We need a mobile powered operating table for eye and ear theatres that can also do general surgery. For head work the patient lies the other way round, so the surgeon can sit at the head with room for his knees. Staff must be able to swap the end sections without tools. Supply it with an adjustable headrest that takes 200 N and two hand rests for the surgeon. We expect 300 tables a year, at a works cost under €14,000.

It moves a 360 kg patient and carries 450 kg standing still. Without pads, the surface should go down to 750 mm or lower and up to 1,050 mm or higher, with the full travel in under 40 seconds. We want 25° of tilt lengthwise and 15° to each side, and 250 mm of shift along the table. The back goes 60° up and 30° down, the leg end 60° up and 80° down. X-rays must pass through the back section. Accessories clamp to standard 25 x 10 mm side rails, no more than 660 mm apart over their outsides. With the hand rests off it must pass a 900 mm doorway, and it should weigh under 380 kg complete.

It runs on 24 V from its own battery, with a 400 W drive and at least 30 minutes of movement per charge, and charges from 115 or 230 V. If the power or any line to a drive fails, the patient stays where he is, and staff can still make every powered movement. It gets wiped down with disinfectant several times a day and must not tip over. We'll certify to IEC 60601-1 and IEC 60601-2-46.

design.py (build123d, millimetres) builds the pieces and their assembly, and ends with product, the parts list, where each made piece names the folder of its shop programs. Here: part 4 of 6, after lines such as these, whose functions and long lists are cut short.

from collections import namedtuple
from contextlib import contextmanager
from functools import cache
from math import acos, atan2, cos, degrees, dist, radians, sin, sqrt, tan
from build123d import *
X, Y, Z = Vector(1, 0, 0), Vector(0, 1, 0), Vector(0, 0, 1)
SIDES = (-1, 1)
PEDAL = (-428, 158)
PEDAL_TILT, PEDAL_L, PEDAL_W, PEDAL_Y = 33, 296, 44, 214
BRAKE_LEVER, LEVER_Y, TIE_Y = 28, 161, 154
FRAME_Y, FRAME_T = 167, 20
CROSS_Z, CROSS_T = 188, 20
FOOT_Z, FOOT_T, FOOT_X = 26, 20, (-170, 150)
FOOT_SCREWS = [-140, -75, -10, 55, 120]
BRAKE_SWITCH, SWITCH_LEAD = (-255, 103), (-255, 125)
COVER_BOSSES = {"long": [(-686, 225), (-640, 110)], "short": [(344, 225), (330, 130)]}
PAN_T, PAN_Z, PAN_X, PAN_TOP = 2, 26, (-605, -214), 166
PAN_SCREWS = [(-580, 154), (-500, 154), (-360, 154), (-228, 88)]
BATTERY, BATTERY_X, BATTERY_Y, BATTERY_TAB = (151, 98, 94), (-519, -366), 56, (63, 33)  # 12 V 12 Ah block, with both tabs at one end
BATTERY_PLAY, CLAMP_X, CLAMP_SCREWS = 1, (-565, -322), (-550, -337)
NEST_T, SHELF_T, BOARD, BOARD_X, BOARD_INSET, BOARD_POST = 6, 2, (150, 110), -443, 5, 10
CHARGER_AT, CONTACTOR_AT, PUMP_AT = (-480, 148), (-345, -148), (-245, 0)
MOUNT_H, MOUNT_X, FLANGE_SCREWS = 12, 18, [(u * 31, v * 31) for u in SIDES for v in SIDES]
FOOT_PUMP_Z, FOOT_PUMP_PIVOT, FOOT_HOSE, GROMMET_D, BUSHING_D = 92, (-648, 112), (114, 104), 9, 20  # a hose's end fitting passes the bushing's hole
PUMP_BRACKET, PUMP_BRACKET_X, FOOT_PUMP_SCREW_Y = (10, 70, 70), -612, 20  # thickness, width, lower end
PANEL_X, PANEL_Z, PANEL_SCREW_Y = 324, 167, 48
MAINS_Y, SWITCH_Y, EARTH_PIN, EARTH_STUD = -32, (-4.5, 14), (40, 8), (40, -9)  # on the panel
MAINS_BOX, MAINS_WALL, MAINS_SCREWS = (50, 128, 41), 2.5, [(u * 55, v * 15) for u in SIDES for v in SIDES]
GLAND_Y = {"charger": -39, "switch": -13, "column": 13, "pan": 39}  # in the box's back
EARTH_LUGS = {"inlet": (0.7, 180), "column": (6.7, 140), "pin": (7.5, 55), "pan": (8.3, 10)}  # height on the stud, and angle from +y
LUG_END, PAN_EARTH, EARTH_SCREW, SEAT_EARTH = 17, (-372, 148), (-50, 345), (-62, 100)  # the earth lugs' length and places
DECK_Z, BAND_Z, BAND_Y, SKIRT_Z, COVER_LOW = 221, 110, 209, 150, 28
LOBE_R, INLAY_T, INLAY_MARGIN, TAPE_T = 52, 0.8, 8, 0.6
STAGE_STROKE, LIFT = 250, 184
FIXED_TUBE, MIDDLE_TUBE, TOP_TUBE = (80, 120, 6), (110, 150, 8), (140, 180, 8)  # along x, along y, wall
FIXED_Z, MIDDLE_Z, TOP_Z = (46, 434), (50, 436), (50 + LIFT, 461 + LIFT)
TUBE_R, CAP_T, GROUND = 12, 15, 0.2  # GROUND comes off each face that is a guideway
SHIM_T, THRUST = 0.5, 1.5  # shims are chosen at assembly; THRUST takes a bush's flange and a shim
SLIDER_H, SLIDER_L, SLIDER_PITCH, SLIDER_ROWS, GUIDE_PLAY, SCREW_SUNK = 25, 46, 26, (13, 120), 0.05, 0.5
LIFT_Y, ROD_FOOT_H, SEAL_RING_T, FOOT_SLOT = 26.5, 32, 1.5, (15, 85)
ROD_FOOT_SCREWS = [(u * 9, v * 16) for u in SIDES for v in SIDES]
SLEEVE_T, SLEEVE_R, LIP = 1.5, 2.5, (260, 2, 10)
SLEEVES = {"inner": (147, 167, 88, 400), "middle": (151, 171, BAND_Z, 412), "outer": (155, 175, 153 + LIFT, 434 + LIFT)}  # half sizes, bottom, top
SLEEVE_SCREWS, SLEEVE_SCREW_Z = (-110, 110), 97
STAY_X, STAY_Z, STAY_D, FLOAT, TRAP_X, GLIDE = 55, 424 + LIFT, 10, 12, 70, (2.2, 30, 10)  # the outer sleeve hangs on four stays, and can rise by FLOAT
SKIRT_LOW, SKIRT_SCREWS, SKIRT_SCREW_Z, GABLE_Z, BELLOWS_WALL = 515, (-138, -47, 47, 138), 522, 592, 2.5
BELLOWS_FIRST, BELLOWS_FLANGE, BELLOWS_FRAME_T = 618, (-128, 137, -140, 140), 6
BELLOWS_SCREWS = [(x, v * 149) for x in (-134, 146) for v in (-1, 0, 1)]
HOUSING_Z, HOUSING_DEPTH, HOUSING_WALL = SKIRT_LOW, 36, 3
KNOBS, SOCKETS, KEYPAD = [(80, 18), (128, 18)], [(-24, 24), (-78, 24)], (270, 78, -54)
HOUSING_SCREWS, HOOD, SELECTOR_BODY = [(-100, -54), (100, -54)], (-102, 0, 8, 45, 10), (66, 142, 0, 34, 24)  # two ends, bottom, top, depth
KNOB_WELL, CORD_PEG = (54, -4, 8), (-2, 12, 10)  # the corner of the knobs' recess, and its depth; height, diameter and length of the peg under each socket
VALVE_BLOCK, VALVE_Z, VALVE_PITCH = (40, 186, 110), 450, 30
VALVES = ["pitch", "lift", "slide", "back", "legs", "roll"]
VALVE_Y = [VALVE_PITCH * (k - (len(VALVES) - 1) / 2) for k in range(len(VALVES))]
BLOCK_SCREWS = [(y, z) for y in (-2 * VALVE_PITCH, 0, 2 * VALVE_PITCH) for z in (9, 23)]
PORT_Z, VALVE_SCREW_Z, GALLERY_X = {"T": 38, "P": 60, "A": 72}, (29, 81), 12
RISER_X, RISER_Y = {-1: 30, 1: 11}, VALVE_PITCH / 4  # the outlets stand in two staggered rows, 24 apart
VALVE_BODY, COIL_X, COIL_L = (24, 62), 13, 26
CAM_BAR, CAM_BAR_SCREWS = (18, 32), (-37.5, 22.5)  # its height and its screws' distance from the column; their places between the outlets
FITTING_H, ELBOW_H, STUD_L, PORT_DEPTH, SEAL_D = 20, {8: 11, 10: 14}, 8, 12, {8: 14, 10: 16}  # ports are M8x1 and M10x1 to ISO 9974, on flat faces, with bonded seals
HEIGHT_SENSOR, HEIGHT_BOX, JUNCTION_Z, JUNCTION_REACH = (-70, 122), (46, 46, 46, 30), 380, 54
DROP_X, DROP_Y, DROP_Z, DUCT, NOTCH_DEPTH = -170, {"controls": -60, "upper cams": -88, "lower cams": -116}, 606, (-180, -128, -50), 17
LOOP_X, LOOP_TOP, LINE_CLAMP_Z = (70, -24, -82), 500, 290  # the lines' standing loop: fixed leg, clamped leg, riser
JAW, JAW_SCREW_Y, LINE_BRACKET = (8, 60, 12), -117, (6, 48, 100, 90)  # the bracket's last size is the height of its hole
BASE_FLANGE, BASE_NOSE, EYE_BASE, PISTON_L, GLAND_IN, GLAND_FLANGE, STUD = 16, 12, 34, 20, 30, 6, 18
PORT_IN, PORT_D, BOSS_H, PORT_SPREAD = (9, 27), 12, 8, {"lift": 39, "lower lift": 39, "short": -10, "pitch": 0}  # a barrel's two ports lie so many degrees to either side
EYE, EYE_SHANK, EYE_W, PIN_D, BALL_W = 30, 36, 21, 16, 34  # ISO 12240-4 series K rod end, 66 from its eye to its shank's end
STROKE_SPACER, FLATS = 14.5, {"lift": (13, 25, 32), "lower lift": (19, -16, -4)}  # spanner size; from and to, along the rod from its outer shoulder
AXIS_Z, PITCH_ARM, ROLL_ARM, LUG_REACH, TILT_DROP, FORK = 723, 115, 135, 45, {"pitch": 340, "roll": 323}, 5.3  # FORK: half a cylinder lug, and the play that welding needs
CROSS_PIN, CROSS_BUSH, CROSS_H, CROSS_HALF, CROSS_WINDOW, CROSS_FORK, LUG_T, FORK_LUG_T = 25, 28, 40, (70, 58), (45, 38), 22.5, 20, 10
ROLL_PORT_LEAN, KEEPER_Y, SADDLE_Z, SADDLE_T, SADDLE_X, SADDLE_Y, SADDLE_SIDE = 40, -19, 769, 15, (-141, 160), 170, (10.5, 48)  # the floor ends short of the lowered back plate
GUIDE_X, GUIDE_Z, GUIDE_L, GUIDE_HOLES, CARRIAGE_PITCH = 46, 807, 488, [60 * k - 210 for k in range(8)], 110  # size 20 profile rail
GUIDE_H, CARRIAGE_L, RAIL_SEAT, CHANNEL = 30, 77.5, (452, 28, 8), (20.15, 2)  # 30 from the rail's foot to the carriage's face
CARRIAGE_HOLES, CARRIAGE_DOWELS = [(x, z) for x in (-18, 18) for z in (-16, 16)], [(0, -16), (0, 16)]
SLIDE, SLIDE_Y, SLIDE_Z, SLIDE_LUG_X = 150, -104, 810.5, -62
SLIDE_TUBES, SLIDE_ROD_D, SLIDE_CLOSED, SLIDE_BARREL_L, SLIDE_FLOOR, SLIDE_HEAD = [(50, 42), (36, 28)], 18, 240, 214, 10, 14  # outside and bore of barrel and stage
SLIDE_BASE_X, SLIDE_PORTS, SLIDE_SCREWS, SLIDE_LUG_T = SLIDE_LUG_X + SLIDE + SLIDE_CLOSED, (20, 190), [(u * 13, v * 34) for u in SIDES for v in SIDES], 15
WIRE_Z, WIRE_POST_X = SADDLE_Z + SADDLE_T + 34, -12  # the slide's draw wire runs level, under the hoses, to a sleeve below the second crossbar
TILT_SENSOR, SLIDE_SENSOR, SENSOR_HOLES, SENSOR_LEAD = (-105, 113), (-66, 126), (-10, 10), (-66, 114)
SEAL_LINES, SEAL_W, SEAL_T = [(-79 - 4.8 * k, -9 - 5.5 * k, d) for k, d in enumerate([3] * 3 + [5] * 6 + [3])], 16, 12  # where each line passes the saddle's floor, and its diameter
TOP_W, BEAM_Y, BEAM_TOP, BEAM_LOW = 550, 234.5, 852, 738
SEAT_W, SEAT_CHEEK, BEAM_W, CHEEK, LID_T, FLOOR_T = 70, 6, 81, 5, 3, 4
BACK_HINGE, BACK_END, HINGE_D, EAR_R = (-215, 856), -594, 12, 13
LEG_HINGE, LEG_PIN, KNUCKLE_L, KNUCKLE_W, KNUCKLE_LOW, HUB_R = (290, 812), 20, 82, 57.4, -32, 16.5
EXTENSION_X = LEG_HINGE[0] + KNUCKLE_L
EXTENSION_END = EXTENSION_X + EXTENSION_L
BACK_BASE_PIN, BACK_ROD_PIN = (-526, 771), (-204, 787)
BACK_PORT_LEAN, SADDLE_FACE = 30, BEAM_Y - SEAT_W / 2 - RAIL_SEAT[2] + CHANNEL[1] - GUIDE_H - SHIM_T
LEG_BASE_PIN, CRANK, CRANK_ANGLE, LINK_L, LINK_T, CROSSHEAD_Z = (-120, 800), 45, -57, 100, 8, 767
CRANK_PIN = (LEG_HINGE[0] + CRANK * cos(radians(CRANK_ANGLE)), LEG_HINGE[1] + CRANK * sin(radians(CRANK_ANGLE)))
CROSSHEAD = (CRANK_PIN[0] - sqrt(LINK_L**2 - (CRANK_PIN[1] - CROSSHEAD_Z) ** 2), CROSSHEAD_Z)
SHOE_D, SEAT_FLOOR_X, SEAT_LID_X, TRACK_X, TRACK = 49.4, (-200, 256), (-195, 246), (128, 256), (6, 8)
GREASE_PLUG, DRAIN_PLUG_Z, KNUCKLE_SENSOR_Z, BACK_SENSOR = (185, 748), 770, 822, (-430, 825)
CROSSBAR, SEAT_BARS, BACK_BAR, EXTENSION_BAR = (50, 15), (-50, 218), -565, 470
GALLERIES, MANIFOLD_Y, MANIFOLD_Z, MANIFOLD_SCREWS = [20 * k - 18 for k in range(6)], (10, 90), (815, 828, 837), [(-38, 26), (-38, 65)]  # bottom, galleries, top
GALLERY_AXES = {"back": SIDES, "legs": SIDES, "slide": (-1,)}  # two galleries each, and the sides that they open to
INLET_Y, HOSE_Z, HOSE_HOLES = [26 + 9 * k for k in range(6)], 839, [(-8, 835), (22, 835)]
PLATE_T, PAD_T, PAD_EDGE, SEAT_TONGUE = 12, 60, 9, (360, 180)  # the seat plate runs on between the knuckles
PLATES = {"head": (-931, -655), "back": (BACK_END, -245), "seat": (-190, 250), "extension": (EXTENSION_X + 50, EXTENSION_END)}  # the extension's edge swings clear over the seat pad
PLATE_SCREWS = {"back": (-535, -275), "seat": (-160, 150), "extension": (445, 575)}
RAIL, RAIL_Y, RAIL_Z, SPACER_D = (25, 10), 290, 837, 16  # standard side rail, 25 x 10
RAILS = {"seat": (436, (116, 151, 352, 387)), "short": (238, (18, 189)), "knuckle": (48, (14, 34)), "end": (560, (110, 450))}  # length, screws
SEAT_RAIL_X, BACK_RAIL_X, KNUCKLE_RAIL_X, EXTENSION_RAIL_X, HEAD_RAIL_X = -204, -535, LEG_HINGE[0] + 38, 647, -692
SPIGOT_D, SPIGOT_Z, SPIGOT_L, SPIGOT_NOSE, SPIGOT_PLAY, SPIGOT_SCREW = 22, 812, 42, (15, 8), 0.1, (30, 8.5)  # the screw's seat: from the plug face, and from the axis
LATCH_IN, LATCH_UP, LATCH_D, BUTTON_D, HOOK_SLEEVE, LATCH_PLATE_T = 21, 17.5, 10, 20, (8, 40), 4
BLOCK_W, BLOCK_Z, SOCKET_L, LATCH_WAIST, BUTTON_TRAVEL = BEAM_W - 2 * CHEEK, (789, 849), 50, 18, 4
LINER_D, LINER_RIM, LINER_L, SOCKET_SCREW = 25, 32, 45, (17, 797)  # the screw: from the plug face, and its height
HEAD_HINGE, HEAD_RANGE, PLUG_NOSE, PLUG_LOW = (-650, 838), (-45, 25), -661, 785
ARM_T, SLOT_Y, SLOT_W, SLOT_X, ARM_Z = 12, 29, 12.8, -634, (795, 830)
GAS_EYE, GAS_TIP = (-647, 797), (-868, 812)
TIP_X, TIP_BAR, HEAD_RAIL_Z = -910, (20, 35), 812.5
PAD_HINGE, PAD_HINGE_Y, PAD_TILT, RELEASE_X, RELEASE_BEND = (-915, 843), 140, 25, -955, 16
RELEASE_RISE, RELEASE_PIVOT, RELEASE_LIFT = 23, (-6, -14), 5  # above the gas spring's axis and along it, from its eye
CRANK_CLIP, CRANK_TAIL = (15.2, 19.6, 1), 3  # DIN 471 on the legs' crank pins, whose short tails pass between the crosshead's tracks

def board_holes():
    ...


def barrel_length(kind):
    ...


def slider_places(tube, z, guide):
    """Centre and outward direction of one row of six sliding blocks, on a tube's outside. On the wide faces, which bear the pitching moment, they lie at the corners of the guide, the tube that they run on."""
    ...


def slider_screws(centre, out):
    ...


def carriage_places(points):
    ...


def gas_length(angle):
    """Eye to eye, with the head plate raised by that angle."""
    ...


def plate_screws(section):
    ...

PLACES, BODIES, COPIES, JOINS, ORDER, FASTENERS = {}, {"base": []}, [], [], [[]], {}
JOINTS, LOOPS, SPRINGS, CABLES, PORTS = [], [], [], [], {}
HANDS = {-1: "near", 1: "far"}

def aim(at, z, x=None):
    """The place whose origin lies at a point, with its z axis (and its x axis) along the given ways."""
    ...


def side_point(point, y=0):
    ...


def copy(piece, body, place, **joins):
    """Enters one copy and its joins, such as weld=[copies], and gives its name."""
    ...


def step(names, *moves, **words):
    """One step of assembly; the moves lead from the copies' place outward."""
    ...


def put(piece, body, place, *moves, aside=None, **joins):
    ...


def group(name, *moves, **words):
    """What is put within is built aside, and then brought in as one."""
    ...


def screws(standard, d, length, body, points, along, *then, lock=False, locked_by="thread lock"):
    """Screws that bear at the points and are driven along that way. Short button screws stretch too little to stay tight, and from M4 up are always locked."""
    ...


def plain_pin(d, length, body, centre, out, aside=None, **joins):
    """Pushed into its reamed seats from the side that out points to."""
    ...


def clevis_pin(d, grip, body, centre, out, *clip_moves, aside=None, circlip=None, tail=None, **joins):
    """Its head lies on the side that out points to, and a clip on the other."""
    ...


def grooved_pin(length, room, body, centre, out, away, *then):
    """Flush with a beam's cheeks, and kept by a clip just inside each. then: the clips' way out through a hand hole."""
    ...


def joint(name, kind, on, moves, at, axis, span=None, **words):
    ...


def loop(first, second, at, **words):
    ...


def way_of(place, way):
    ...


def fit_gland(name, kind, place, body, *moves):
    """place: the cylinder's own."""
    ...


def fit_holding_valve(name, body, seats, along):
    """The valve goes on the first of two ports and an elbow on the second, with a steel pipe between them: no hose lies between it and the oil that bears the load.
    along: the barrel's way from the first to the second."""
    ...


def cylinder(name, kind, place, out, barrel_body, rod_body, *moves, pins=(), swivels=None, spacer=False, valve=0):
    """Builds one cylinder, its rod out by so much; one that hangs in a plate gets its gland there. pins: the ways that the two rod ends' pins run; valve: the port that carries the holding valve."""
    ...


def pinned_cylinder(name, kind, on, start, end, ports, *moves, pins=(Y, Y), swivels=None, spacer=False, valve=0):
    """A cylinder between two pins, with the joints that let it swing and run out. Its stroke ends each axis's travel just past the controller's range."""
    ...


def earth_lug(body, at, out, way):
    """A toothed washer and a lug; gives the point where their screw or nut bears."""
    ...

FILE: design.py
def build_power():
    """The floor pan is fitted out on the bench, and lifted into the chassis."""
    floor, shelf = PAN_Z + PAN_T, PAN_Z + PAN_T + BATTERY[2]
    units = [("Charger", CHARGER_AT, 86), ("Pump contactor", CONTACTOR_AT, 28)]
    step([copy("Foot pump", "base", Pos(side_point(FOOT_PUMP_PIVOT))), copy("Foot pump pedal", "foot pump", Pos(side_point(FOOT_PUMP_PIVOT)))], X * -60)
    screws("ISO7380", 6, 20, "base", [(PUMP_BRACKET_X + PUMP_BRACKET[0], s * FOOT_PUMP_SCREW_Y, FOOT_PUMP_Z) for s in SIDES], -X, lock=True)
    with group("floor pan", Z * -250):
        pan = put("Floor pan", "base", Pos())
        put("Battery nest", "base", Pos(0, 0, floor), Z * 160, weld=pan)
        step([copy("Pan bushing", "base", aim((PAN_X[0], s * FOOT_HOSE[0], FOOT_HOSE[1]), X), snap=pan) for s in SIDES], X * -20)
        put("Clinch nut M6", "base", aim((*PAN_EARTH, PAN_Z), -Z), Z * -20, press=pan)
        step([copy("Clinch nut M4", "base", aim((at[0] + s * reach, at[1], PAN_Z), -Z), press=pan) for _, at, reach in units for s in SIDES], Z * -20)
        screws("ISO4762", 6, 8, "base", [earth_lug("base", Vector(*PAN_EARTH, floor), Z, X)], -Z)
        for end, x in zip(SIDES, BATTERY_X):  # each pack turns its tabs away from the clamp
            pack = step([copy("Battery", "base", Pos(x, s * BATTERY_Y, floor) * Rot(0, 0, 90 - 90 * end)) for s in SIDES], Z * 150)
            put("Fused battery link", "base", Pos(x + end * BATTERY_TAB[0], 0, shelf), Z * 30, press=pack)
        with group("battery clamp", Z * 80):
            clamp = put("Battery clamp", "base", Pos(0, 0, shelf))
            step([copy("Standoff M3x12", "base", Pos(BOARD_X + x, y, shelf), press=clamp) for x, y in board_holes()], Z * -20)
        screws("ISO4762", 6, 100, "base", [(x, 0, shelf + SHELF_T) for x in CLAMP_SCREWS], -Z, lock=True)
        put("Control board", "base", Pos(BOARD_X, 0, shelf + SHELF_T + BOARD_POST), Z * 60)
        screws("ISO7380", 3, 6, "base", [(BOARD_X + x, y, shelf + SHELF_T + BOARD_POST + 1.6) for x, y in board_holes()], -Z)
        for piece, at, reach in units:
            put(piece, "base", Pos(*at, floor), Z * 160)
            screws("ISO4762", 4, 8, "base", [(at[0] + s * reach, at[1], floor + 3) for s in SIDES], -Z, lock=True)
        with group("power unit", Z * 160):
            centre = Vector(*PUMP_AT, floor + MOUNT_H + 40)
            step([copy("Gear pump", "base", Pos(centre - Z * 40)), copy("Pump motor", "base", aim(centre - Y * 22, -Y, X)), copy("Oil tank", "base", aim(centre + Y * 22, Y, -X))])
            screws("ISO4762", 5, 60, "base", [centre + Vector(u, -28, v) for u, v in FLANGE_SCREWS], Y)
            step([copy("Rubber mount", "base", Pos(PUMP_AT[0] + s * MOUNT_X, PUMP_AT[1], floor)) for s in SIDES], Z * -30)
        screws("ISO7380", 6, 8, "base", [(PUMP_AT[0] + s * MOUNT_X, PUMP_AT[1], PAN_Z) for s in SIDES], Z)
    for s in SIDES:
        screws("ISO7380", 5, 10, "base", [side_point(point, s * (FRAME_Y + FRAME_T + PAN_T)) for point in PAN_SCREWS], Y * -s)
    put("Grommet", "base", aim(side_point(SWITCH_LEAD, -FRAME_Y - FRAME_T - PAN_T), Y), Y * -20, snap=pan)
    put("Brake switch", "base", aim(side_point(BRAKE_SWITCH, -TIE_Y - 3.5), -Y), Y * -50)
    put("Thin nut M8x1", "base", aim(side_point(BRAKE_SWITCH, -FRAME_Y), Y), Y * 22, Z * 130)
    joint("foot pump", "hinge", "base", "foot pump", side_point(FOOT_PUMP_PIVOT), -Y, [0, 25], holds_by=["Foot pump-1", "Foot pump pedal-1"])


def on_panel(y, z=0, behind=0):
    return Vector(PANEL_X - behind, y, PANEL_Z + z)


def stud_lug(lead):
    """The seat of one lug on the earth stud, and the way that it points."""
    height, angle = EARTH_LUGS[lead]
    return on_panel(*EARTH_STUD, height), Y.rotate(Axis.X, angle)


def build_supply_panel():
    """Splash-proof in front, and boxed in behind. The inlet's earth lies alone under the stud's first nut, and the other leads under its second; the equipotential pin has a lead of its own."""
    with group("supply panel", X * 110):
        panel = put("Supply panel", "base", Pos(on_panel(0)))
        put("Earth stud", "base", aim(on_panel(*EARTH_STUD, -2), -X), X * 30, press=panel)
        put("Mains inlet", "base", aim(on_panel(MAINS_Y, 0, -2), X, Y), X * 40, snap=panel)
        step([copy("Rocker switch", "base", aim(on_panel(y, 0, -2), X, Z), snap=panel) for y in SWITCH_Y], X * 40)
        put("Equipotential pin", "base", aim(on_panel(*EARTH_PIN, -2), X), X * 30)
        put("Nut M6", "base", aim(earth_lug("base", on_panel(*EARTH_PIN), -X, Y), -X), X * -30)
        put("Nut M6", "base", aim(earth_lug("base", on_panel(*EARTH_STUD), -X, stud_lug("inlet")[1]), -X), X * -30)
        for at, way in map(stud_lug, list(EARTH_LUGS)[1:]):
            put("Earth lug", "base", aim(at, -X, way), X * -30)
        put("Lock washer M6", "base", aim(at - X * 0.8, -X), X * -30)
        put("Nut M6", "base", aim(at - X * 1.5, -X), X * -30)
        with group("mains box", X * -40):
            put("Mains box", "base", Pos(on_panel(0)))
            step([copy("Cable gland", "base", aim(on_panel(y, 0, MAINS_BOX[0]), -X, Y)) for y in GLAND_Y.values()], X * -20)
        screws("ISO7380", 3, 8, "base", [on_panel(*at, -2) for at in MAINS_SCREWS], -X)
    screws("ISO7380", 4, 10, "base", [(PANEL_X + 2, s * PANEL_SCREW_Y, CROSS_Z + CROSS_T / 2) for s in SIDES], -X)


def fit_sliders(tube, bottom, body, guide):
    """Two rows of greased blocks inside a stage, fitted through its open foot. Each lies on a shim that sets its play."""
    for row in SLIDER_ROWS[::-1]:
        for centre, out in slider_places(tube, bottom + row, guide):
            place = aim(centre - out * tube[2], -out, Z.cross(out))
            with group(f"sliding block {len(COPIES)}", Vector(-centre.X, -centre.Y), Z * (-row - 30)):
                put("Sliding block", body, place * Pos(0, 0, SHIM_T))
                put("Block shim", body, place, out * 10)
            screws("ISO10642", 5, 14, body, slider_screws(centre - out * SCREW_SUNK, out), -out, lock=True)


def fit_line_clamp(body, place):
    """Two jaws and one screw grip all the lines of the standing loop; place is their bracket's."""
    out = way_of(place, -X)
    for jaw in (place, place * Rot(0, 180, 0)):
        put("Line jaw", body, jaw, Y * -70)
    screws("ISO4762", 4, 25, body, [place.position + Y * JAW_SCREW_Y + out * JAW[0]], -out, lock=True)


def build_lift():
    """Two double-acting cylinders ride on the middle stage, piped in parallel: one stands on the foot, and one carries the top stage."""
    cap, drives = MIDDLE_Z[1], {}
    upper = aim((0, LIFT_Y, cap - BASE_FLANGE - barrel_length("lift")), Z, -Y)
    with group("middle stage", Z * 400):
        tube = put("Middle stage", "middle stage", Pos(0, 0, MIDDLE_Z[0]))
        put("Middle cap", "middle stage", Pos(0, 0, cap), Z * 40, weld=tube)
        fit_sliders(MIDDLE_TUBE, MIDDLE_Z[0], "middle stage", FIXED_TUBE)
        fit_gland("lift", "lift", upper, "middle stage", Z * 60)
        with group("lift cylinders", Z * -660):
            drives["lower lift"] = cylinder("lower lift", "lower lift", aim((0, -LIFT_Y, cap), -Z, Y), 0, "middle stage", "base")
            put("Copper ring", "base", Pos(0, -LIFT_Y, FIXED_Z[0] + ROD_FOOT_H), Z * -30)
            put("Rod foot", "base", Pos(0, -LIFT_Y, FIXED_Z[0]), Z * -30)
            put("Hose elbow", "base", aim((0, -LIFT_Y, FIXED_Z[0]), -Z, X), Z * -40)
            drives["lift"] = cylinder("lift", "lift", upper, LIFT, "middle stage", "column", Y * 80)
        screws("ISO10642", 16, 30, "middle stage", [(0, -LIFT_Y, cap + CAP_T)], -Z, lock=True)
    screws("ISO10642", 6, 35, "base", [(x, y - LIFT_Y, FOOT_Z) for x, y in ROD_FOOT_SCREWS], Z, lock=True)
    return drives


def build_column():
    """Two stages of 250 mm. Both cylinders hang on one line, so the upper, which lifts less, runs out first."""
    top, low = TOP_Z[1] + CAP_T, {axis: AXIS_Z - drop for axis, drop in TILT_DROP.items()}
    clamps = {"base": Pos(LOOP_X[0], 0, FIXED_Z[0] + LINE_BRACKET[3]), "column": Pos(LOOP_X[1], 0, LINE_CLAMP_Z) * Rot(0, 180, 0)}
    with group("column", Z * 800):
        foot = put("Column foot", "base", Pos(0, 0, FOOT_Z))
        put("Fixed stage", "base", Pos(0, 0, FIXED_Z[0]), Z * 40, weld=foot)
        put("Line bracket", "base", clamps["base"], Z * 40, weld=foot)
        drives = build_lift()
        with group("top stage", Z * 420):
            tube = put("Top stage", "column", Pos(0, 0, TOP_Z[0]))
            lid = put("Top cap", "column", Pos(0, 0, TOP_Z[1]), Z * 40, weld=tube)
            lugs = [put("Pitch lug", "column", Pos(0, s * (CROSS_HALF[1] + THRUST + LUG_T / 2), AXIS_Z), Z * 40, weld=lid) for s in SIDES]
            for s in SIDES:
                put("Cylinder lug", "column", aim((PITCH_ARM, s * (EYE_W / 2 + FORK), low["pitch"]), X, Z), X * 40, weld=tube)
                put("Cylinder lug", "column", aim((s * (BALL_W / 2 + FORK), ROLL_ARM, low["roll"]), Y, Z), Y * 40, weld=tube)
            put("Line bracket", "column", clamps["column"], Y * -40, weld=tube)
            for s, lug in zip(SIDES, lugs):
                put("Cross bush", "column", aim((0, s * (CROSS_HALF[1] + THRUST), AXIS_Z), Y * s), Y * (-s * 40), press=lug)
            fit_sliders(TOP_TUBE, TOP_Z[0], "column", MIDDLE_TUBE)
        put("Thin nut M16 with thread lock", "column", Pos(0, LIFT_Y, top), Z * 40)
        put("Lift holding valve", "column", aim((0, LIFT_Y, TOP_Z[1] + FLATS["lift"][2]), Z, -Y), Z * 30)
        build_valves()
        for body, place in clamps.items():
            fit_line_clamp(body, place)
        put("Cross", "cross", Pos(0, 0, AXIS_Z), Z * 80)
        step([copy("Shim ring", "cross", aim((0, s * CROSS_HALF[1], AXIS_Z), Y * s)) for s in SIDES], Z * 60)
        grip = CROSS_HALF[1] + THRUST + LUG_T - CROSS_WINDOW[1]
        for s in SIDES:
            clevis_pin(CROSS_PIN, grip, "cross", (0, s * (CROSS_WINDOW[1] + grip / 2), AXIS_Z), Y * s, Z * 60)
        start, end = Vector(PITCH_ARM, 0, low["pitch"]), Vector(PITCH_ARM, 0, AXIS_Z)
        drives["pitch"] = pinned_cylinder("pitch", "pitch", "column", start, end, -Y, X * 100)
        clevis_pin(PIN_D, fork_width(EYE_W), "column", start, Y, X * 40)
        clevis_pin(PIN_D, 2 * CROSS_FORK, "cross", end, Y, X * 40)
        loop("pitch rod", "cross", end)
        start, end = Vector(0, ROLL_ARM, low["roll"]), Vector(0, ROLL_ARM, SADDLE_Z - LUG_REACH)
        drives["roll"] = pinned_cylinder("roll", "short", "column", start, end, -X.rotate(Axis.Z, ROLL_PORT_LEAN), Y * 100, pins=(X, Y), swivels=("column", "saddle"), spacer=True)
        clevis_pin(PIN_D, fork_width(BALL_W), "column", start, X, Y * 40)
        loop("roll rod", "saddle", end, type="ball")
        put("Height sensor", "base", Pos(*HEIGHT_SENSOR, FIXED_Z[0]), Y * 80)
        screws("ISO4762", 4, 10, "base", [(HEIGHT_SENSOR[0] + s * HEIGHT_BOX[3], HEIGHT_SENSOR[1], FIXED_Z[0] + 3) for s in SIDES], -Z)
    for s in SIDES:
        screws("ISO4762", 8, 35, "base", [(x, s * (FRAME_Y + FRAME_T), FOOT_Z + FOOT_T / 2) for x in FOOT_SCREWS], Y * -s)
    joint("lower lift", "slide", "base", "middle stage", (0, 0, 200), Z, [0, STAGE_STROKE])
    joint("lift", "slide", "middle stage", "column", (0, 0, 340), Z, [-LIFT, STAGE_STROKE - LIFT])
    joint("pitch", "hinge", "column", "cross", (0, 0, AXIS_Z), Y, [-30, 30])
    joint("roll", "hinge", "cross", "saddle", (0, 0, AXIS_Z), X, [-20, 20])
    return drives


def fork_width(eye):
    return round(eye + 2 * FORK + FORK_LUG_T, 1)


def build_valves():
    """The spools vent both hoses when shut, and the throttles meter the oil in. The holding valves on the cylinders take their pilot behind the throttles,
    so they open only as far as the oil that comes in lets the load sink. Two camshafts press the spools' override pins when there is no current."""
    back, (depth, width, height) = -TOP_TUBE[0] / 2, VALVE_BLOCK
    put("Valve block", "column", Pos(back, 0, VALVE_Z), X * -60)
    screws("ISO4762", 6, 40, "column", [(back - depth + 7, y, VALVE_Z + z) for y, z in BLOCK_SCREWS], X)
    step([copy("Hose fitting" if axis == "legs" else "Throttle fitting", "column", aim(valve_outlet(axis, s) - Z * FITTING_H, Z, X)) for axis in VALVES for s in SIDES], Z * 20)
    for s, piece in zip(SIDES, ("Supply fitting", "Port plug")):
        step([copy(piece, "column", aim((back - GALLERY_X, s * width / 2, VALVE_Z + PORT_Z[gallery]), Y * s, X)) for gallery in "PT"], Y * (s * 20))
    step([copy("Solenoid valve", "column", Pos(back - depth, y, VALVE_Z + height / 2)) for y in VALVE_Y], X * -40)
    screws("ISO4762", 4, 30, "column", [(back - depth - VALVE_BODY[0], y, VALVE_Z + z) for y in VALVE_Y for z in VALVE_SCREW_Z], X)
    for s in SIDES:
        face = Vector(back, 0, VALVE_Z + height * (s > 0))
        put("Override camshaft", "column", aim(face, Z * s, X), Z * (s * 30))
        screws("ISO4762", 4, 12, "column", [face + Vector(-CAM_BAR[1], s * y, s * 6) for y in CAM_BAR_SCREWS], Z * -s)
    put("Junction box", "column", aim((back, 0, JUNCTION_Z), -X, Y), X * -60)
    screws("ISO4762", 4, 10, "column", [(back - 3, s * JUNCTION_REACH, JUNCTION_Z) for s in SIDES], X)
    for s in SIDES:
        screws("ISO4762", 6, 8, "column", [earth_lug("column", side_point(EARTH_SCREW, s * TOP_TUBE[1] / 2), Y * s, -X)], Y * -s)


def valve_outlet(axis, s):
    return Vector(-TOP_TUBE[0] / 2 - RISER_X[s], VALVE_Y[VALVES.index(axis)] + s * RISER_Y, VALVE_Z + VALVE_BLOCK[2] + FITTING_H)


def half_sleeve(kind, body, s, **joins):
    """A half with its lips: the one above stands outside, the one below inside, so that each sleeve lifts the next."""
    _, y, low, top = SLEEVES[kind]
    half = put(f"{kind.capitalize()} sleeve", body, Pos(0, 0, low) * Rot(0, 0, 90 - 90 * s), **joins)
    if kind != "outer":
        put("Sleeve lip", body, Pos(0, s * (y + LIP[1] / 2), top - LIP[2] / 2), Y * (s * 20), weld=half)  # spot welded
    if kind != "inner":
        put("Sleeve lip", body, Pos(0, s * (y - SLEEVE_T - LIP[1] / 2), low + LIP[2] / 2), Y * (-s * 200), weld=half)
    return half


def fit_glides(kind, body, halves):
    """They centre each sleeve in the next along x, as the lips do across."""
    x, y, low, top = SLEEVES[kind]
    for u in SIDES:
        if kind != "outer":
            step([copy("Sleeve glide", body, Pos(u * (x + GLIDE[0] / 2), s * (y - 30), top - GLIDE[2] / 2), glue=halves[s]) for s in SIDES], X * (u * 20))
        if kind != "inner":
            step([copy("Sleeve glide", body, Pos(u * (x - SLEEVE_T - GLIDE[0] / 2), s * (y - 80), low + GLIDE[2] / 2), glue=halves[s]) for s in SIDES], X * (-u * 20), Z * -20)


def build_casing():
    """The sleeves are welded and nested on the bench, and lowered over the column together.

    What is caught under the outer sleeve lifts it on its stays; the small magnets leave the trap switches within 10 mm, and these cut the lowering valve's coil."""
    halves = {}
    with group("casing", Z * 750):
        for kind, body, *moves in (("inner", "base"), ("middle", "middle sleeve", Z * -320), ("outer", "outer sleeve", Z * -550)):
            with group(f"{kind} sleeve", *moves):
                for s in SIDES:
                    with group(f"{HANDS[s]} {kind} sleeve", *([Y * 200] if s > 0 else [])):
                        halves[s] = half_sleeve(kind, body, s, weld=halves[-1] if s > 0 else [])  # TIG butt seams, brushed
                fit_glides(kind, body, halves)
    for s in SIDES:
        screws("ISO7380", 5, 10, "base", [(x, s * (SLEEVES["inner"][1] - SLEEVE_T), SLEEVE_SCREW_Z) for x in SLEEVE_SCREWS], Y * s)
    for end, way in (("long", -1), ("short", 1)):
        points = [(x, s * y) for x, y in COVER_BOSSES[end] for s in SIDES]
        with group(end + " cover", Z * 210, X * (way * 600), aside={name: [0, 0, 212] for name in BODIES["middle sleeve"]}):
            cover = put(f"{end.capitalize()} cover", "base", Pos())
            step([copy("Cover boss", "base", Pos(*at, CROSS_Z + CROSS_T), glue=cover) for at in points], Z * -120)
            tape = put(f"{end.capitalize()} inlay tape", "base", Pos(0, 0, DECK_Z), Z * 20, glue=cover)
            put(f"{end.capitalize()} inlay", "base", Pos(0, 0, DECK_Z + TAPE_T), Z * 20, glue=tape)
        step([copy("Washer M4", "base", aim((*at, CROSS_Z), -Z)) for at in points], Z * -20)
        screws("ISO4762", 4, 30, "base", [(*at, CROSS_Z - 0.8) for at in points], Z)
    step([copy("Sleeve grommet", "outer sleeve", aim((-SLEEVES["outer"][0], y, DROP_Z), X), snap=halves[-1]) for y in DROP_Y.values()], X * -20)
    wall = SLEEVES["outer"][1] - SLEEVE_T
    for s in SIDES:
        switch = put("Trap switch", "column", aim((STAY_X, s * (wall - 22), STAY_Z), Y * s, X), Z * 40)
        collars = step([copy("Stay collar", "column", aim((u * STAY_X, s * (wall - 0.3), STAY_Z), Y * -s)) for u in SIDES], Z * 40)  # they centre the sleeve's top
        step([copy("Sleeve stay", "column", aim((u * STAY_X, s * TOP_TUBE[1] / 2, STAY_Z), Y * s, X), clamp=[collar] + [switch] * (u > 0)) for u, collar in zip(SIDES, collars)], Y * (s * 100))
        put("Trap magnet", "outer sleeve", aim((TRAP_X, s * wall, STAY_Z), Y * -s), Z * 40, glue=halves[s])
        put("Pedal spacer", "brake pedal", aim(side_point(PEDAL, s * PEDAL_Y), Y * -s), Y * (s * 60))
        put("Brake pedal", "brake pedal", Pos(side_point(PEDAL, s * PEDAL_Y)) * Rot(0, -PEDAL_TILT, 0) * Rot(0, 0, 90 - 90 * s), Y * (s * 50))
        put("Pedal washer", "brake pedal", aim(side_point(PEDAL, s * (PEDAL_Y + 24)), Y * s), Y * (s * 40))
        screws("ISO7380", 5, 12, "brake pedal", [side_point(PEDAL, s * (PEDAL_Y + 25.2))], Y * -s, Y * (s * 20))
    joint("outer sleeve", "slide", "column", "outer sleeve", (0, 0, STAY_Z), Z, [0, FLOAT], holds_by="load")
    joint("middle sleeve", "slide", "base", "middle sleeve", (0, 0, 250), Z, [0, 270])


def build_saddle():
    outside, top = SLEEVES["outer"][1] + BELLOWS_WALL, SADDLE_Z + SADDLE_T
    with group("bellows", Z * 280):
        bellows = put("Bellows", "outer sleeve", Pos())
        frame = put("Bellows frame", "saddle", Pos(0, 0, SADDLE_Z - BELLOWS_WALL - BELLOWS_FRAME_T), Z * -280)
    down = {bellows: [0, 0, -90], frame: [0, 0, -90]}
    with group("saddle", Z * 120):
        floor = put("Saddle floor", "saddle", Pos(0, 0, SADDLE_Z))
        for s in SIDES:
            put("Saddle side", "saddle", Pos(GUIDE_X, s * (SADDLE_FACE - SADDLE_SIDE[0] / 2), GUIDE_Z), Z * 40, weld=floor)
        put("Slide lug", "saddle", Pos(SLIDE_LUG_X, SLIDE_Y, SLIDE_Z), Z * 40, weld=floor)
        lugs = [put("Roll lug", "saddle", aim((s * (CROSS_WINDOW[0] - THRUST - LUG_T / 2), 0, AXIS_Z), -Z, Y), Z * -40, weld=floor) for s in SIDES]
        for s in SIDES:
            put("Cylinder lug", "saddle", aim((0, ROLL_ARM + s * (BALL_W / 2 + FORK), SADDLE_Z - LUG_REACH), -Z, X), Z * -40, weld=floor)
        for s, lug in zip(SIDES, lugs):
            put("Cross bush", "saddle", aim((s * (CROSS_WINDOW[0] - THRUST), 0, AXIS_Z), X * -s), X * (s * 40), press=lug)
        put("Tilt sensor", "saddle", aim((*TILT_SENSOR, SADDLE_Z), -Z, -X), Z * -30)
        screws("ISO7380", 6, 16, "saddle", [(TILT_SENSOR[0] + u, TILT_SENSOR[1], SADDLE_Z - 10) for u in SENSOR_HOLES], Z)
    step([copy("Shim ring", "cross", aim((s * CROSS_WINDOW[0], 0, AXIS_Z), X * -s)) for s in SIDES], Z * -40, aside=down)
    plain_pin(CROSS_PIN, 2 * CROSS_HALF[0], "cross", (0, 0, AXIS_Z), -X, down)
    keeper = Vector(-CROSS_HALF[0], KEEPER_Y, AXIS_Z)  # its washer shuts the roll pin into its blind hole
    put("Keeper washer", "cross", aim(keeper, -X), X * -20, aside=down)
    screws("ISO7380", 6, 12, "cross", [keeper - X * 1.6], X)
    ORDER[-1][-1]["aside"] = down
    clevis_pin(PIN_D, fork_width(BALL_W), "saddle", (0, ROLL_ARM, SADDLE_Z - LUG_REACH), Y, X * 40, aside=down)
    screws("ISO10642", 4, 25, "saddle", [(*at, top) for at in BELLOWS_SCREWS], -Z, lock=True)
    for s in SIDES:
        screws("ISO7380", 3, 4, "outer sleeve", [(x, s * outside, SKIRT_SCREW_Z) for x in SKIRT_SCREWS], Y * -s, lock=True)  # turned only until the rubber grips
    first, last = (Vector(*line[:2], SADDLE_Z + SADDLE_T - SEAL_T / 2) for line in (SEAL_LINES[0], SEAL_LINES[-1]))
    for s in SIDES:
        put("Saddle seal", "saddle", aim(first, Z * s, last - first), Z * 30, glue=floor)  # silicone sealant
    put("Draw-wire sensor", "saddle", Pos(*SLIDE_SENSOR, top), Z * 60)
    screws("ISO4762", 4, 10, "saddle", [(SLIDE_SENSOR[0] + s * 28, SLIDE_SENSOR[1], top + 3) for s in SIDES], -Z)


def build_controls():
    """The housing on the column: two sockets for hand and foot controls, the selectors for the foot pump, the backup keypad."""
    body, frame = "outer sleeve", aim((-SLEEVES["outer"][0] - BELLOWS_WALL, 0, HOUSING_Z), -X, -Y)
    at = lambda point, z: frame * Pos(*point, z)
    inside, recess, well = HOUSING_DEPTH - HOUSING_WALL, HOUSING_DEPTH - 12, HOUSING_DEPTH - KNOB_WELL[2]
    for point, half in zip(HOUSING_SCREWS, ("Outer sleeve-2", "Outer sleeve-1")):  # stud welded, once the bellows' skirt is screwed home
        put("Housing post", body, at(point, -BELLOWS_WALL), X * -30, weld=half)
    with group("control housing", X * -60):
        put("Control housing", body, frame)
        for point in SOCKETS:
            put("Control socket", body, at(point, inside), X * 60)
            put("Socket nut", body, at(point, HOUSING_DEPTH), X * -20)
        # Each selector turns one camshaft on the valve block: it picks one of the six motions, one way or the other, for the foot pump to work
        head, *spindles = step([copy("Selector head", body, at((0, 0), well - HOUSING_WALL)), *(copy("Selector spindle", f"selector {k}", at(point, well + 4)) for k, point in enumerate(KNOBS, 1))], X * 60)
        for k, (point, spindle) in enumerate(zip(KNOBS, spindles), 1):
            name = f"selector {k}"
            put("Selector nut", body, at(point, well), X * -20)
            put("Selector knob", name, at(point, well + 1), X * -30)
            screws("ISO4026", 4, 12, name, [(at(point, well + 9.5) * Pos(15, 0, 0)).position], Y, lock=True)
            joint(name, "hinge", body, name, at(point, well).position, X, holds_by=[head, spindle])
    heads = screws("ISO7380", 4, 10, body, [at(point, recess).position for point in HOUSING_SCREWS], X, locked_by="nylon patch")  # resin would crack the ABS
    with group("backup keypad", X * -30):
        keypad = put("Backup keypad", body, at((0, KEYPAD[2]), recess))
        step([copy("Magnet", body, at(point, recess + 2.25), glue=keypad, magnet=screw) for point, screw in zip(HOUSING_SCREWS, heads)], X * 20)


def fit_rail(kind, body, start, way, out, seat):
    """A rail whose inner face starts at a point; seat is the gap to the face that it is screwed to."""
    points, length = [start + way * along for along in RAILS[kind][1]], 40 if kind == "end" else {15: 30, 20.5: 40, 26.8: 45}[round(seat, 1)]
    step([copy(f"Rail spacer {round(seat)}", body, aim(point, -out)) for point in points], out * 40)
    put(f"{kind.capitalize()} rail", body, aim(start, out, way), out * 40)
    screws("ISO10642", 8, length, body, [point + out * RAIL[1] for point in points], -out)


def fit_plate(section, body):
    plate = put(f"{section.capitalize()} plate", body, Pos(PLATES[section][0], 0, BEAM_TOP), Z * 60)
    screws("ISO10642", 5, 20, body, [(*at, BEAM_TOP + PLATE_T) for at in plate_screws(section)], -Z)
    return plate

def fit_lid(section, body, x, y, way, cheek):
    with group(f"{section} lid at {y}", way):
        lid = put(f"{section.capitalize()} lid", body, Pos(x, y, BEAM_TOP), weld=cheek)
        step([copy("Clinch nut M5", body, aim((u, y, BEAM_TOP - LID_T), -Z), press=lid) for u in PLATE_SCREWS[section]], Z * -20)
    return lid


def build_seat():
    drives, half = {}, SEAT_W / 2 - SEAT_CHEEK / 2
    inside, face = SEAT_W / 2 - SEAT_CHEEK, BEAM_Y - SEAT_W / 2
    first = put("Inner seat cheek", "seat", Pos(side_point(BACK_HINGE, half - BEAM_Y)))
    bars = [put("Seat crossbar", "seat", Pos(x, 0, BEAM_TOP - CROSSBAR[1] / 2), Y * 40, weld=first) for x in SEAT_BARS]  # TIG, in a jig
    inner, cheeks = {-1: first, 1: put("Inner seat cheek", "seat", Pos(side_point(BACK_HINGE, BEAM_Y - half)), Y * 40, weld=bars)}, {}
    for s in SIDES:
        y, track = s * BEAM_Y, Vector(sum(TRACK_X) / 2, s * BEAM_Y, CROSSHEAD_Z + 29)
        put("Rail seat", "seat", aim((GUIDE_X, s * face, GUIDE_Z), Y * -s, X), Y * (-s * 20), weld=inner[s])
        put("Crosshead track", "seat", Pos(track - Y * (s * (inside - TRACK[0] / 2))), Y * (s * 40), weld=inner[s])
        floor = put("Seat floor", "seat", Pos(sum(SEAT_FLOOR_X) / 2, y, BEAM_LOW + FLOOR_T / 2), Y * (s * 80), weld=inner[s])
        lid = fit_lid("seat", "seat", SEAT_LID_X[0], y, Y * (s * 80), inner[s])
        with group(f"{HANDS[s]} outer seat cheek", Y * (s * 60)):
            outer = put("Outer seat cheek", "seat", Pos(side_point(BACK_HINGE, y + s * half)), weld=[floor, lid])
            put("Crosshead track", "seat", Pos(track + Y * (s * (inside - TRACK[0] / 2))), Y * (-s * 40), weld=outer)
        cheeks[s] = [inner[s], outer]
    for s in SIDES:
        for u, cheek in zip((-s, s), cheeks[s]):
            put("Hinge bush", "seat", aim(side_point(BACK_HINGE, s * BEAM_Y + u * inside), Y * u), Y * (u * 20), press=cheek)
        step([copy("Beam bushing", "seat", aim(side_point(at, s * face), Y * s), snap=inner[s]) for at in HOSE_HOLES], Y * (-s * 20))
        drives[s] = build_leg_drive(s)
        screws("ISO7380", 6, 6, "seat", [side_point(GREASE_PLUG, s * (BEAM_Y + SEAT_W / 2))], Y * -s)  # shuts the crosshead's grease hole
        at = aim((GUIDE_X, s * (face - RAIL_SEAT[2] + CHANNEL[1]), GUIDE_Z), Y * -s, X)
        unit = [copy("Slide rail", "seat", at)] + [copy("Slide carriage", "saddle", at * Pos(u * CARRIAGE_PITCH / 2, 0, 0)) for u in SIDES]
        step(unit, Y * (-s * 10), Z * -100)
        for along, shift in ((GUIDE_HOLES[:2] + GUIDE_HOLES[6:], 0), (GUIDE_HOLES[2:4], SLIDE), (GUIDE_HOLES[4:6], -SLIDE)):
            screws("ISO4762", 5, 20, "seat", [(at * Pos(x, 0, 9)).position for x in along], Y * s, Y * (-s * 8), Z * -100, lock=True)
            if shift:
                ORDER[-1][-1]["aside"] = {carriage: [shift, 0, 0] for carriage in unit[1:]}
        step([copy("Carriage shim", "saddle", at * Pos(u * CARRIAGE_PITCH / 2, 0, GUIDE_H)) for u in SIDES], Y * (-s * 10), Z * -100)  # chosen to suit the welded frames
    joint("slide", "slide", "saddle", "seat", (GUIDE_X, 0, GUIDE_Z), X, [-SLIDE, SLIDE])
    joint("legs", "hinge", "seat", "legs", side_point(LEG_HINGE), -Y, [-90, 70])  # the controller stops it short of the column and the floor, by slide, tilt and height
    low, middle, _ = MANIFOLD_Z
    with group("distribution block", Z * -60):
        put("Distribution block", "seat", Pos(0, 0, middle))
        step([copy("Hose elbow", "seat", aim((x, y, low), -Z, X)) for x, y in zip(GALLERIES, INLET_Y)], Z * -20)
        for s, y in zip(SIDES, MANIFOLD_Y):
            for axis, first in zip(GALLERY_AXES, range(0, len(GALLERIES), 2)):
                if s in GALLERY_AXES[axis]:  # the legs' throttles sit here, two for each cylinder, and share the oil between two separate leg plates
                    step([copy("Throttle fitting" if axis == "legs" else "Hose fitting", "seat", aim((x, y, middle), Y * s, X)) for x in GALLERIES[first : first + 2]], Y * (s * 20))
    screws("ISO4762", 5, 35, "seat", [(*at, low) for at in MANIFOLD_SCREWS], Z)
    screws("ISO4762", 6, 8, "seat", [earth_lug("seat", Vector(*SEAT_EARTH, BEAM_TOP - CROSSBAR[1]), -Z, X)], Z)
    return drives


def build_top():
    """Seat and back are pinned together on the bench, set on the saddle, and then get the slide cylinder."""
    with group("seat and back", Z * 120):
        leg_drives, back_drives = build_seat(), build_back()
        for s in SIDES:
            clevis_pin(HINGE_D, BEAM_W, "back", side_point(BACK_HINGE, s * BEAM_Y), Y * s, Z * 30)
            grooved_pin(SEAT_W, SEAT_W - 2 * SEAT_CHEEK, "seat", side_point(BACK_ROD_PIN, s * BEAM_Y), Y * -s, Vector(-40, 0, -70))
    for s in SIDES:  # two spring pins take each carriage's shear, and give to the scatter of their holes
        inside = s * (SADDLE_FACE - SADDLE_SIDE[0])
        side = (s + 3) // 2
        step([copy("Spring pin 6x16", "saddle", aim((GUIDE_X + x, inside, GUIDE_Z + z), Y * s, X), press=[f"Saddle side-{side}", f"Slide carriage-{2 * side - (x < 0)}"])
              for x, z in carriage_places(CARRIAGE_DOWELS)], Y * (-s * 20))
        screws("ISO4762", 5, 16, "saddle", [(GUIDE_X + x, inside, GUIDE_Z + z) for x, z in carriage_places(CARRIAGE_HOLES)], Y * s, lock=True)
    eye = Vector(SEAT_BARS[1] + WIRE_POST_X, SLIDE_SENSOR[1], WIRE_Z)  # the screw's head holds the draw wire's eye
    put("Wire sleeve", "seat", Pos(eye), Z * -30)
    screws("ISO4762", 5, 30, "seat", [eye], Z)
    place = aim((SLIDE_BASE_X, SLIDE_Y, SLIDE_Z), -X, Y)
    with group("slide cylinder", X * 480):
        barrel, _, rod = step([copy("Slide cylinder barrel", "seat", place), copy("Slide cylinder stage", "slide stage", place * Pos(0, 0, SLIDE_FLOOR)),
                               copy("Slide cylinder rod", "saddle", place * Pos(0, 0, SLIDE_FLOOR + SLIDE))])
        fit_holding_valve("slide", "seat", [((place * Pos(SLIDE_TUBES[0][0] / 2 + BOSS_H, 0, z)).position, Y) for z in SLIDE_PORTS], -X)
    screws("ISO10642", 8, 30, "seat", [(SEAT_BARS[1] + x, SLIDE_Y + y, BEAM_TOP) for x, y in SLIDE_SCREWS], -Z, lock=True)
    put("Shoulder screw 12x16 with thread lock", "saddle", aim((SLIDE_LUG_X, SLIDE_Y, SLIDE_Z), -X), X * -40)
    joint("slide stage", "slide", "seat", "slide stage", place.position, -X, [0, SLIDE])
    for s in SIDES:
        fit_rail("seat", "seat", Vector(SEAT_RAIL_X, s * RAIL_Y, RAIL_Z), X, Y * s, RAIL_Y - BEAM_Y - SEAT_W / 2)
        fit_rail("short", "back", Vector(BACK_RAIL_X, s * RAIL_Y, RAIL_Z), X, Y * s, RAIL_Y - TOP_W / 2)
    return {"slide": (barrel, rod), "legs": leg_drives[-1], "back": back_drives[-1]}


def pin_spacers(piece, body, point, y, move):
    return step([copy(piece, body, aim(side_point(point, y + u * (EYE_W / 2 + 0.2)), Y * u)) for u in SIDES], move)


def build_leg_drive(s):
    """The cylinder pushes a crosshead along the beam's floor, and two bowed links turn the knuckle through 160 degrees. Both sides hang on one valve, so the section in the sockets is never twisted by them."""
    y, name = s * BEAM_Y, f"{HANDS[s]} leg"
    crank, head, hinge = (side_point(point, y) for point in (CRANK_PIN, CROSSHEAD, LEG_HINGE))
    drive = pinned_cylinder(name, "short", "seat", side_point(LEG_BASE_PIN, y), head, Z, X * -520, spacer=True, valve=1)
    pin_spacers("Seat pin spacer", "seat", LEG_BASE_PIN, y, X * -160)
    grooved_pin(SEAT_W, SEAT_W - 2 * SEAT_CHEEK, "seat", side_point(LEG_BASE_PIN, y), Y * s, Z * 25, Z * 60)
    lean = degrees(atan2(crank.Z - head.Z, crank.X - head.X))
    step([copy("Crosshead shoe", name + " link", aim(head + Y * (u * (EYE_W / 2 + LINK_T + 0.4)), Y * u)) for u in SIDES], X * 140)
    with group(name + " knuckle", X * 160):
        knuckle = put("Leg knuckle", "legs", Pos(hinge))
        for u in SIDES:
            put("Knuckle bush", "legs", aim(hinge + Y * (u * KNUCKLE_W / 2), Y * -u), Y * (u * 30), press=knuckle)
        put("Socket liner", "legs", aim(hinge + X * KNUCKLE_L, -X, -Z), X * 60, press=knuckle)
        put("Window plug", "legs", aim(hinge + Vector(KNUCKLE_L - LATCH_IN, s * KNUCKLE_W / 2, 0), Y * s), Y * (s * 20), press=knuckle)
        put("Crank bush", "legs", aim(crank - Y * 10, Y), Y * -50, press=knuckle)
        links = [put("Leg link", name + " link", Pos(head + Y * (u * (EYE_W / 2 + 0.2 + LINK_T / 2))) * Rot(0, -lean, 0), Y * (u * 40)) for u in SIDES]
        clevis_pin(PIN_D, EYE_W + 2 * LINK_T + 0.4, name + " link", crank, Y * s, Z * -40, circlip=CRANK_CLIP, tail=CRANK_TAIL, glue=links)  # retaining compound, so that it turns only in the bush
    clevis_pin(LEG_PIN, SEAT_W, "seat", hinge, Y * s, Z * -60)
    plain_pin(PIN_D, 57, name + " link", head, Y * -s)  # the cheeks shut it in
    put("Screw plug", "seat", aim(head - Y * (s * (SEAT_W / 2 + 2)), Y * -s), Y * (-s * 20))
    joint(name + " link", "hinge", "legs", name + " link", crank, Y)
    loop(name + " rod", name + " link", head)
    loop("seat", name + " link", head, type="slot", along=[1, 0, 0])
    return drive


def beam_frame(name, body, cheek_place, bar_x, fill):
    """Two box beams and their crossbar. fill puts in what lies between a beam's cheeks."""
    half = BEAM_W / 2 - CHEEK / 2
    first = put(f"Inner {name} cheek", body, cheek_place(half - BEAM_Y))
    crossbar = put("Crossbar", body, Pos(bar_x, 0, BEAM_TOP - CROSSBAR[1] / 2), Y * 40, weld=first)  # TIG, in a jig
    inner = {-1: first, 1: put(f"Inner {name} cheek", body, cheek_place(BEAM_Y - half), Y * 40, weld=crossbar)}
    for s in SIDES:
        put(f"Outer {name} cheek", body, cheek_place(s * (BEAM_Y + half)), Y * (s * 40), weld=fill(s * BEAM_Y, Y * (s * 90), inner[s]))


def finish_sockets(body, x, out):
    """A screw through each cheek, and a pressed-in liner for each spigot; out is the way that the sockets face."""
    for s, block_name in zip(SIDES, [name for name in COPIES if name.startswith("Socket block")][-2:]):
        for u in SIDES:
            screws("ISO7380", 5, 12, body, [Vector(x, s * BEAM_Y + u * BEAM_W / 2, SOCKET_SCREW[1]) - out * SOCKET_SCREW[0]], Y * -u)
        put("Socket liner", body, aim((x, s * BEAM_Y, SPIGOT_Z), -out, -Z), out * 60, press=block_name)


def build_back():
    def fill(y, way, cheek):
        return [put("Socket block", "back", aim((BACK_END, y, SPIGOT_Z), Z, -X), way, weld=cheek), fit_lid("back", "back", BACK_END, y, way, cheek),
                put("Back floor", "back", Pos(BACK_END, y, BEAM_LOW), way, weld=cheek), put("Back end plate", "back", Pos(BACK_END + 2, y, (BEAM_LOW + FLOOR_T + BLOCK_Z[0]) / 2), way, weld=cheek)]

    drives = {}
    for s in SIDES:
        pin_spacers("Seat pin spacer", "seat", BACK_ROD_PIN, s * BEAM_Y, X * -80)
    with group("back", X * -160):
        beam_frame("back", "back", lambda y: Pos(side_point(BACK_HINGE, y)), BACK_BAR, fill)
        finish_sockets("back", BACK_END, -X)
        screws("ISO7380", 5, 6, "back", [(BACK_END, s * BEAM_Y, DRAIN_PLUG_Z) for s in SIDES], X)  # they shut the beams' drain holes
        for s in SIDES:
            y, name = s * BEAM_Y, f"{HANDS[s]} back"
            pin_spacers("Back pin spacer", "back", BACK_BASE_PIN, y, X * 400)
            drives[s] = pinned_cylinder(name, "short", "back", side_point(BACK_BASE_PIN, y), side_point(BACK_ROD_PIN, y), Z.rotate(Axis.X, BACK_PORT_LEAN), X * 420)
            grooved_pin(80, BLOCK_W, "back", side_point(BACK_BASE_PIN, y), Y * s, Vector(27, 0, 36), Z * 80)
            loop(name + " rod", "seat", side_point(BACK_ROD_PIN, y))
        seat = side_point(BACK_SENSOR, BEAM_W / 2 - BEAM_Y)
        put("Tilt sensor", "back", aim(seat, Y, -X), Y * 30)
        screws("ISO7380", 6, 16, "back", [seat + Vector(u, 10, 0) for u in SENSOR_HOLES], -Y)
    joint("back", "hinge", "seat", "back", side_point(BACK_HINGE), Y, [-40, 70])
    return drives


def plug(body, x, way, s, open_block=None):
    """A spigot and its latch, in a section that plugs on toward -way at the face x. Both stay with the section, and leave the table's socket flush and open."""
    name, out = f"button {len(SPRINGS) + 1}", Y * s
    face = Vector(x, s * BEAM_Y, SPIGOT_Z)
    axis, place = face + X * (way * LATCH_IN), aim(face, X * way, out)
    centre, back = axis + Z * LATCH_UP, -out * (BEAM_W / 2 + LATCH_PLATE_T)
    with group(name + " spigot", X * (-way * 60)):
        put("Spigot", body, place)
        put("Latch hook", name, place, out * 30)
    screws("ISO4026", 6, 12, body, [face + Vector(way * SPIGOT_SCREW[0], 0, -SPIGOT_SCREW[1] - 12)], Z, Z * -50, lock=True)
    with group(name, out * 100):
        put("Release button", name, aim(centre - out * (BEAM_W / 2), out))
        spring = put("Button spring", body, aim(centre + out * LATCH_WAIST, out), out * -90)
    put("Hook sleeve", name, aim(axis - out * (BEAM_W / 2), out), out * -50)
    put("Latch plate", name, Pos(axis + back + out * (LATCH_PLATE_T / 2)), out * -20)
    screws("ISO7380", 5, 10, name, [centre + back], out, out * -20)
    screws("ISO4762", 5, 50, name, [axis + back], out, lock=True)
    if open_block:
        put("Hole plug", body, aim(axis + out * (BEAM_W / 2), out), out * 20, press=open_block)
    joint(name, "slide", body, name, centre, -out, [0, BUTTON_TRAVEL])
    SPRINGS.append({"copy": spring, "from": [body, list(centre + out * LATCH_WAIST)], "to": [name, list(centre + out * (BEAM_W / 2 - 4.5))]})


def pressed(first):
    """A section goes on with its two hooks pushed back; first is the number of its near button."""
    return {f"Latch hook-{first + k}": [0, -s * BUTTON_TRAVEL, 0] for k, s in enumerate(SIDES)}


def build_head_plate():
    tip = Vector(TIP_X, 0, ARM_Z[1] - TIP_BAR[1] / 2)
    with group("head plate", X * -80, aside=pressed(1)):
        first = put("Head arm", "head", Pos(side_point(HEAD_HINGE, -BEAM_Y - SLOT_Y)))
        crossbar = put("Tip bar", "head", Pos(tip), Y * 40, weld=first)  # TIG, in a jig
        arms = {-1: first, 1: put("Head arm", "head", Pos(side_point(HEAD_HINGE, BEAM_Y + SLOT_Y)), Y * 40, weld=crossbar)}
        for s in SIDES:
            put("Gas spring lug", "head", aim(side_point(GAS_TIP, s * (BEAM_Y - SLOT_Y - 10.5)), X, Z), X * 40, weld=crossbar)
        along = (side_point(GAS_TIP) - side_point(GAS_EYE)).normalized()
        springs = {}
        for s in SIDES:
            put("Arm bush", "head", aim(side_point(HEAD_HINGE, s * (BEAM_Y + SLOT_Y) - ARM_T / 2), Y), Y * (s * 30), press=arms[s])
            at = aim(side_point(GAS_EYE, s * (BEAM_Y - SLOT_Y)), along, Y.cross(along))
            pivot = at * Pos(RELEASE_PIVOT[0], 0, gas_length(0) + RELEASE_PIVOT[1])
            springs[s] = step([copy("Gas spring", f"{HANDS[s]} gas spring", at), copy("Gas spring rod", "gas spring rods", at), copy("Release lever", "release bar", pivot)], Z * -60)
            put("Shoulder screw 8x13 with thread lock", "head", aim(side_point(GAS_TIP, s * (BEAM_Y - SLOT_Y - 6.5)), Y * s), Y * (s * 28))
            root = put("Plug block", "back", aim((BACK_END, s * BEAM_Y, SPIGOT_Z), Z, -X), X * 60)
            put("Hinge washer", "back", aim(side_point(HEAD_HINGE, s * TOP_W / 2), Y * s), Y * (s * 20))
            clevis_pin(10, BEAM_W + 1.5, "back", side_point(HEAD_HINGE, s * (BEAM_Y + 0.75)), Y * s, Z * 30)
            clevis_pin(8, BEAM_W, "back", side_point(GAS_EYE, s * BEAM_Y), Y * s, Z * -30)
            plug("back", BACK_END, -1, s, root)
        put("Release bar", "release bar", aim(side_point(GAS_TIP) + Y.cross(along) * RELEASE_RISE - along * 12, along, Y.cross(along)), along * 60, glue=[springs[s][2] for s in SIDES])  # retaining compound
        for s in SIDES:
            fit_rail("short", "head", Vector(HEAD_RAIL_X, s * RAIL_Y, HEAD_RAIL_Z), -X, Y * s, RAIL_Y - BEAM_Y - SLOT_Y - ARM_T / 2)
            at = Pos(side_point(PAD_HINGE, s * PAD_HINGE_Y))
            hinge = step([copy("Ratchet hinge", "head", at), copy("Ratchet hinge leaf", "head pad", at)], Z * 40)
            screws("ISO7380", 5, 12, "head", [(TIP_X, s * PAD_HINGE_Y + u * 25, ARM_Z[1] + 4) for u in SIDES], -Z)
        fit_rail("end", "head", tip + Vector(-TIP_BAR[0] / 2 - 15, -RAILS["end"][0] / 2, 0), Y, -X, 15)
        plate = fit_plate("head", "head pad")
    eye, stroke = side_point(GAS_EYE, SLOT_Y - BEAM_Y), [round(gas_length(angle) - gas_length(0), 2) for angle in HEAD_RANGE]
    joint("head plate", "hinge", "back", "head", side_point(HEAD_HINGE), Y, list(HEAD_RANGE), holds_by=springs[-1][:2])
    joint("head pad", "hinge", "head", "head pad", side_point(PAD_HINGE), -Y, [0, PAD_TILT], holds_by=hinge)
    joint("near gas spring", "hinge", "back", "near gas spring", eye, Y)
    joint("gas spring rods", "slide", "near gas spring", "gas spring rods", eye, along, stroke)
    joint("far gas spring", "slide", "gas spring rods", "far gas spring", side_point(GAS_EYE, BEAM_Y - SLOT_Y), -along, stroke)
    joint("release bar", "hinge", "gas spring rods", "release bar", pivot.position, Y, [0, RELEASE_LIFT], holds_by=springs[-1][1:])  # the springs' own pins push it back
    loop("gas spring rods", "head", side_point(GAS_TIP, SLOT_Y - BEAM_Y))
    loop("far gas spring", "back", side_point(GAS_EYE, BEAM_Y - SLOT_Y))
    return plate


def build_extension():
    def fill(y, way, cheek):
        return [put("Latch block", "legs", Pos(EXTENSION_X, y, SPIGOT_Z), way, weld=cheek), put("Socket block", "legs", Pos(EXTENSION_END, y, SPIGOT_Z), way, weld=cheek),
                fit_lid("extension", "legs", EXTENSION_X, y, way, cheek), put("Extension floor", "legs", Pos(EXTENSION_X, y, SPIGOT_Z), way, weld=cheek)]

    for s in SIDES:
        fit_rail("knuckle", "legs", Vector(KNUCKLE_RAIL_X, s * RAIL_Y, RAIL_Z), X, Y * s, RAIL_Y - BEAM_Y - KNUCKLE_W / 2)
        seat = Vector(KNUCKLE_RAIL_X + sum(RAILS["knuckle"][1]) / 2, s * (BEAM_Y - KNUCKLE_W / 2), KNUCKLE_SENSOR_Z)
        put("Tilt sensor", "legs", aim(seat, Y * -s, X * s), Y * (-s * 30))
        screws("ISO7380", 6, 16, "legs", [seat + Vector(u, -s * 10, 0) for u in SENSOR_HOLES], Y * s)
    with group("extension", X * 80, aside=pressed(3)):
        beam_frame("extension", "legs", lambda y: Pos(EXTENSION_X, y, SPIGOT_Z), EXTENSION_BAR, fill)
        finish_sockets("legs", EXTENSION_END, X)
        for s in SIDES:
            plug("legs", EXTENSION_X, 1, s)
            fit_rail("short", "legs", Vector(EXTENSION_RAIL_X, s * RAIL_Y, RAIL_Z), -X, Y * s, RAIL_Y - TOP_W / 2)
        plate = fit_plate("extension", "legs")
    return plate
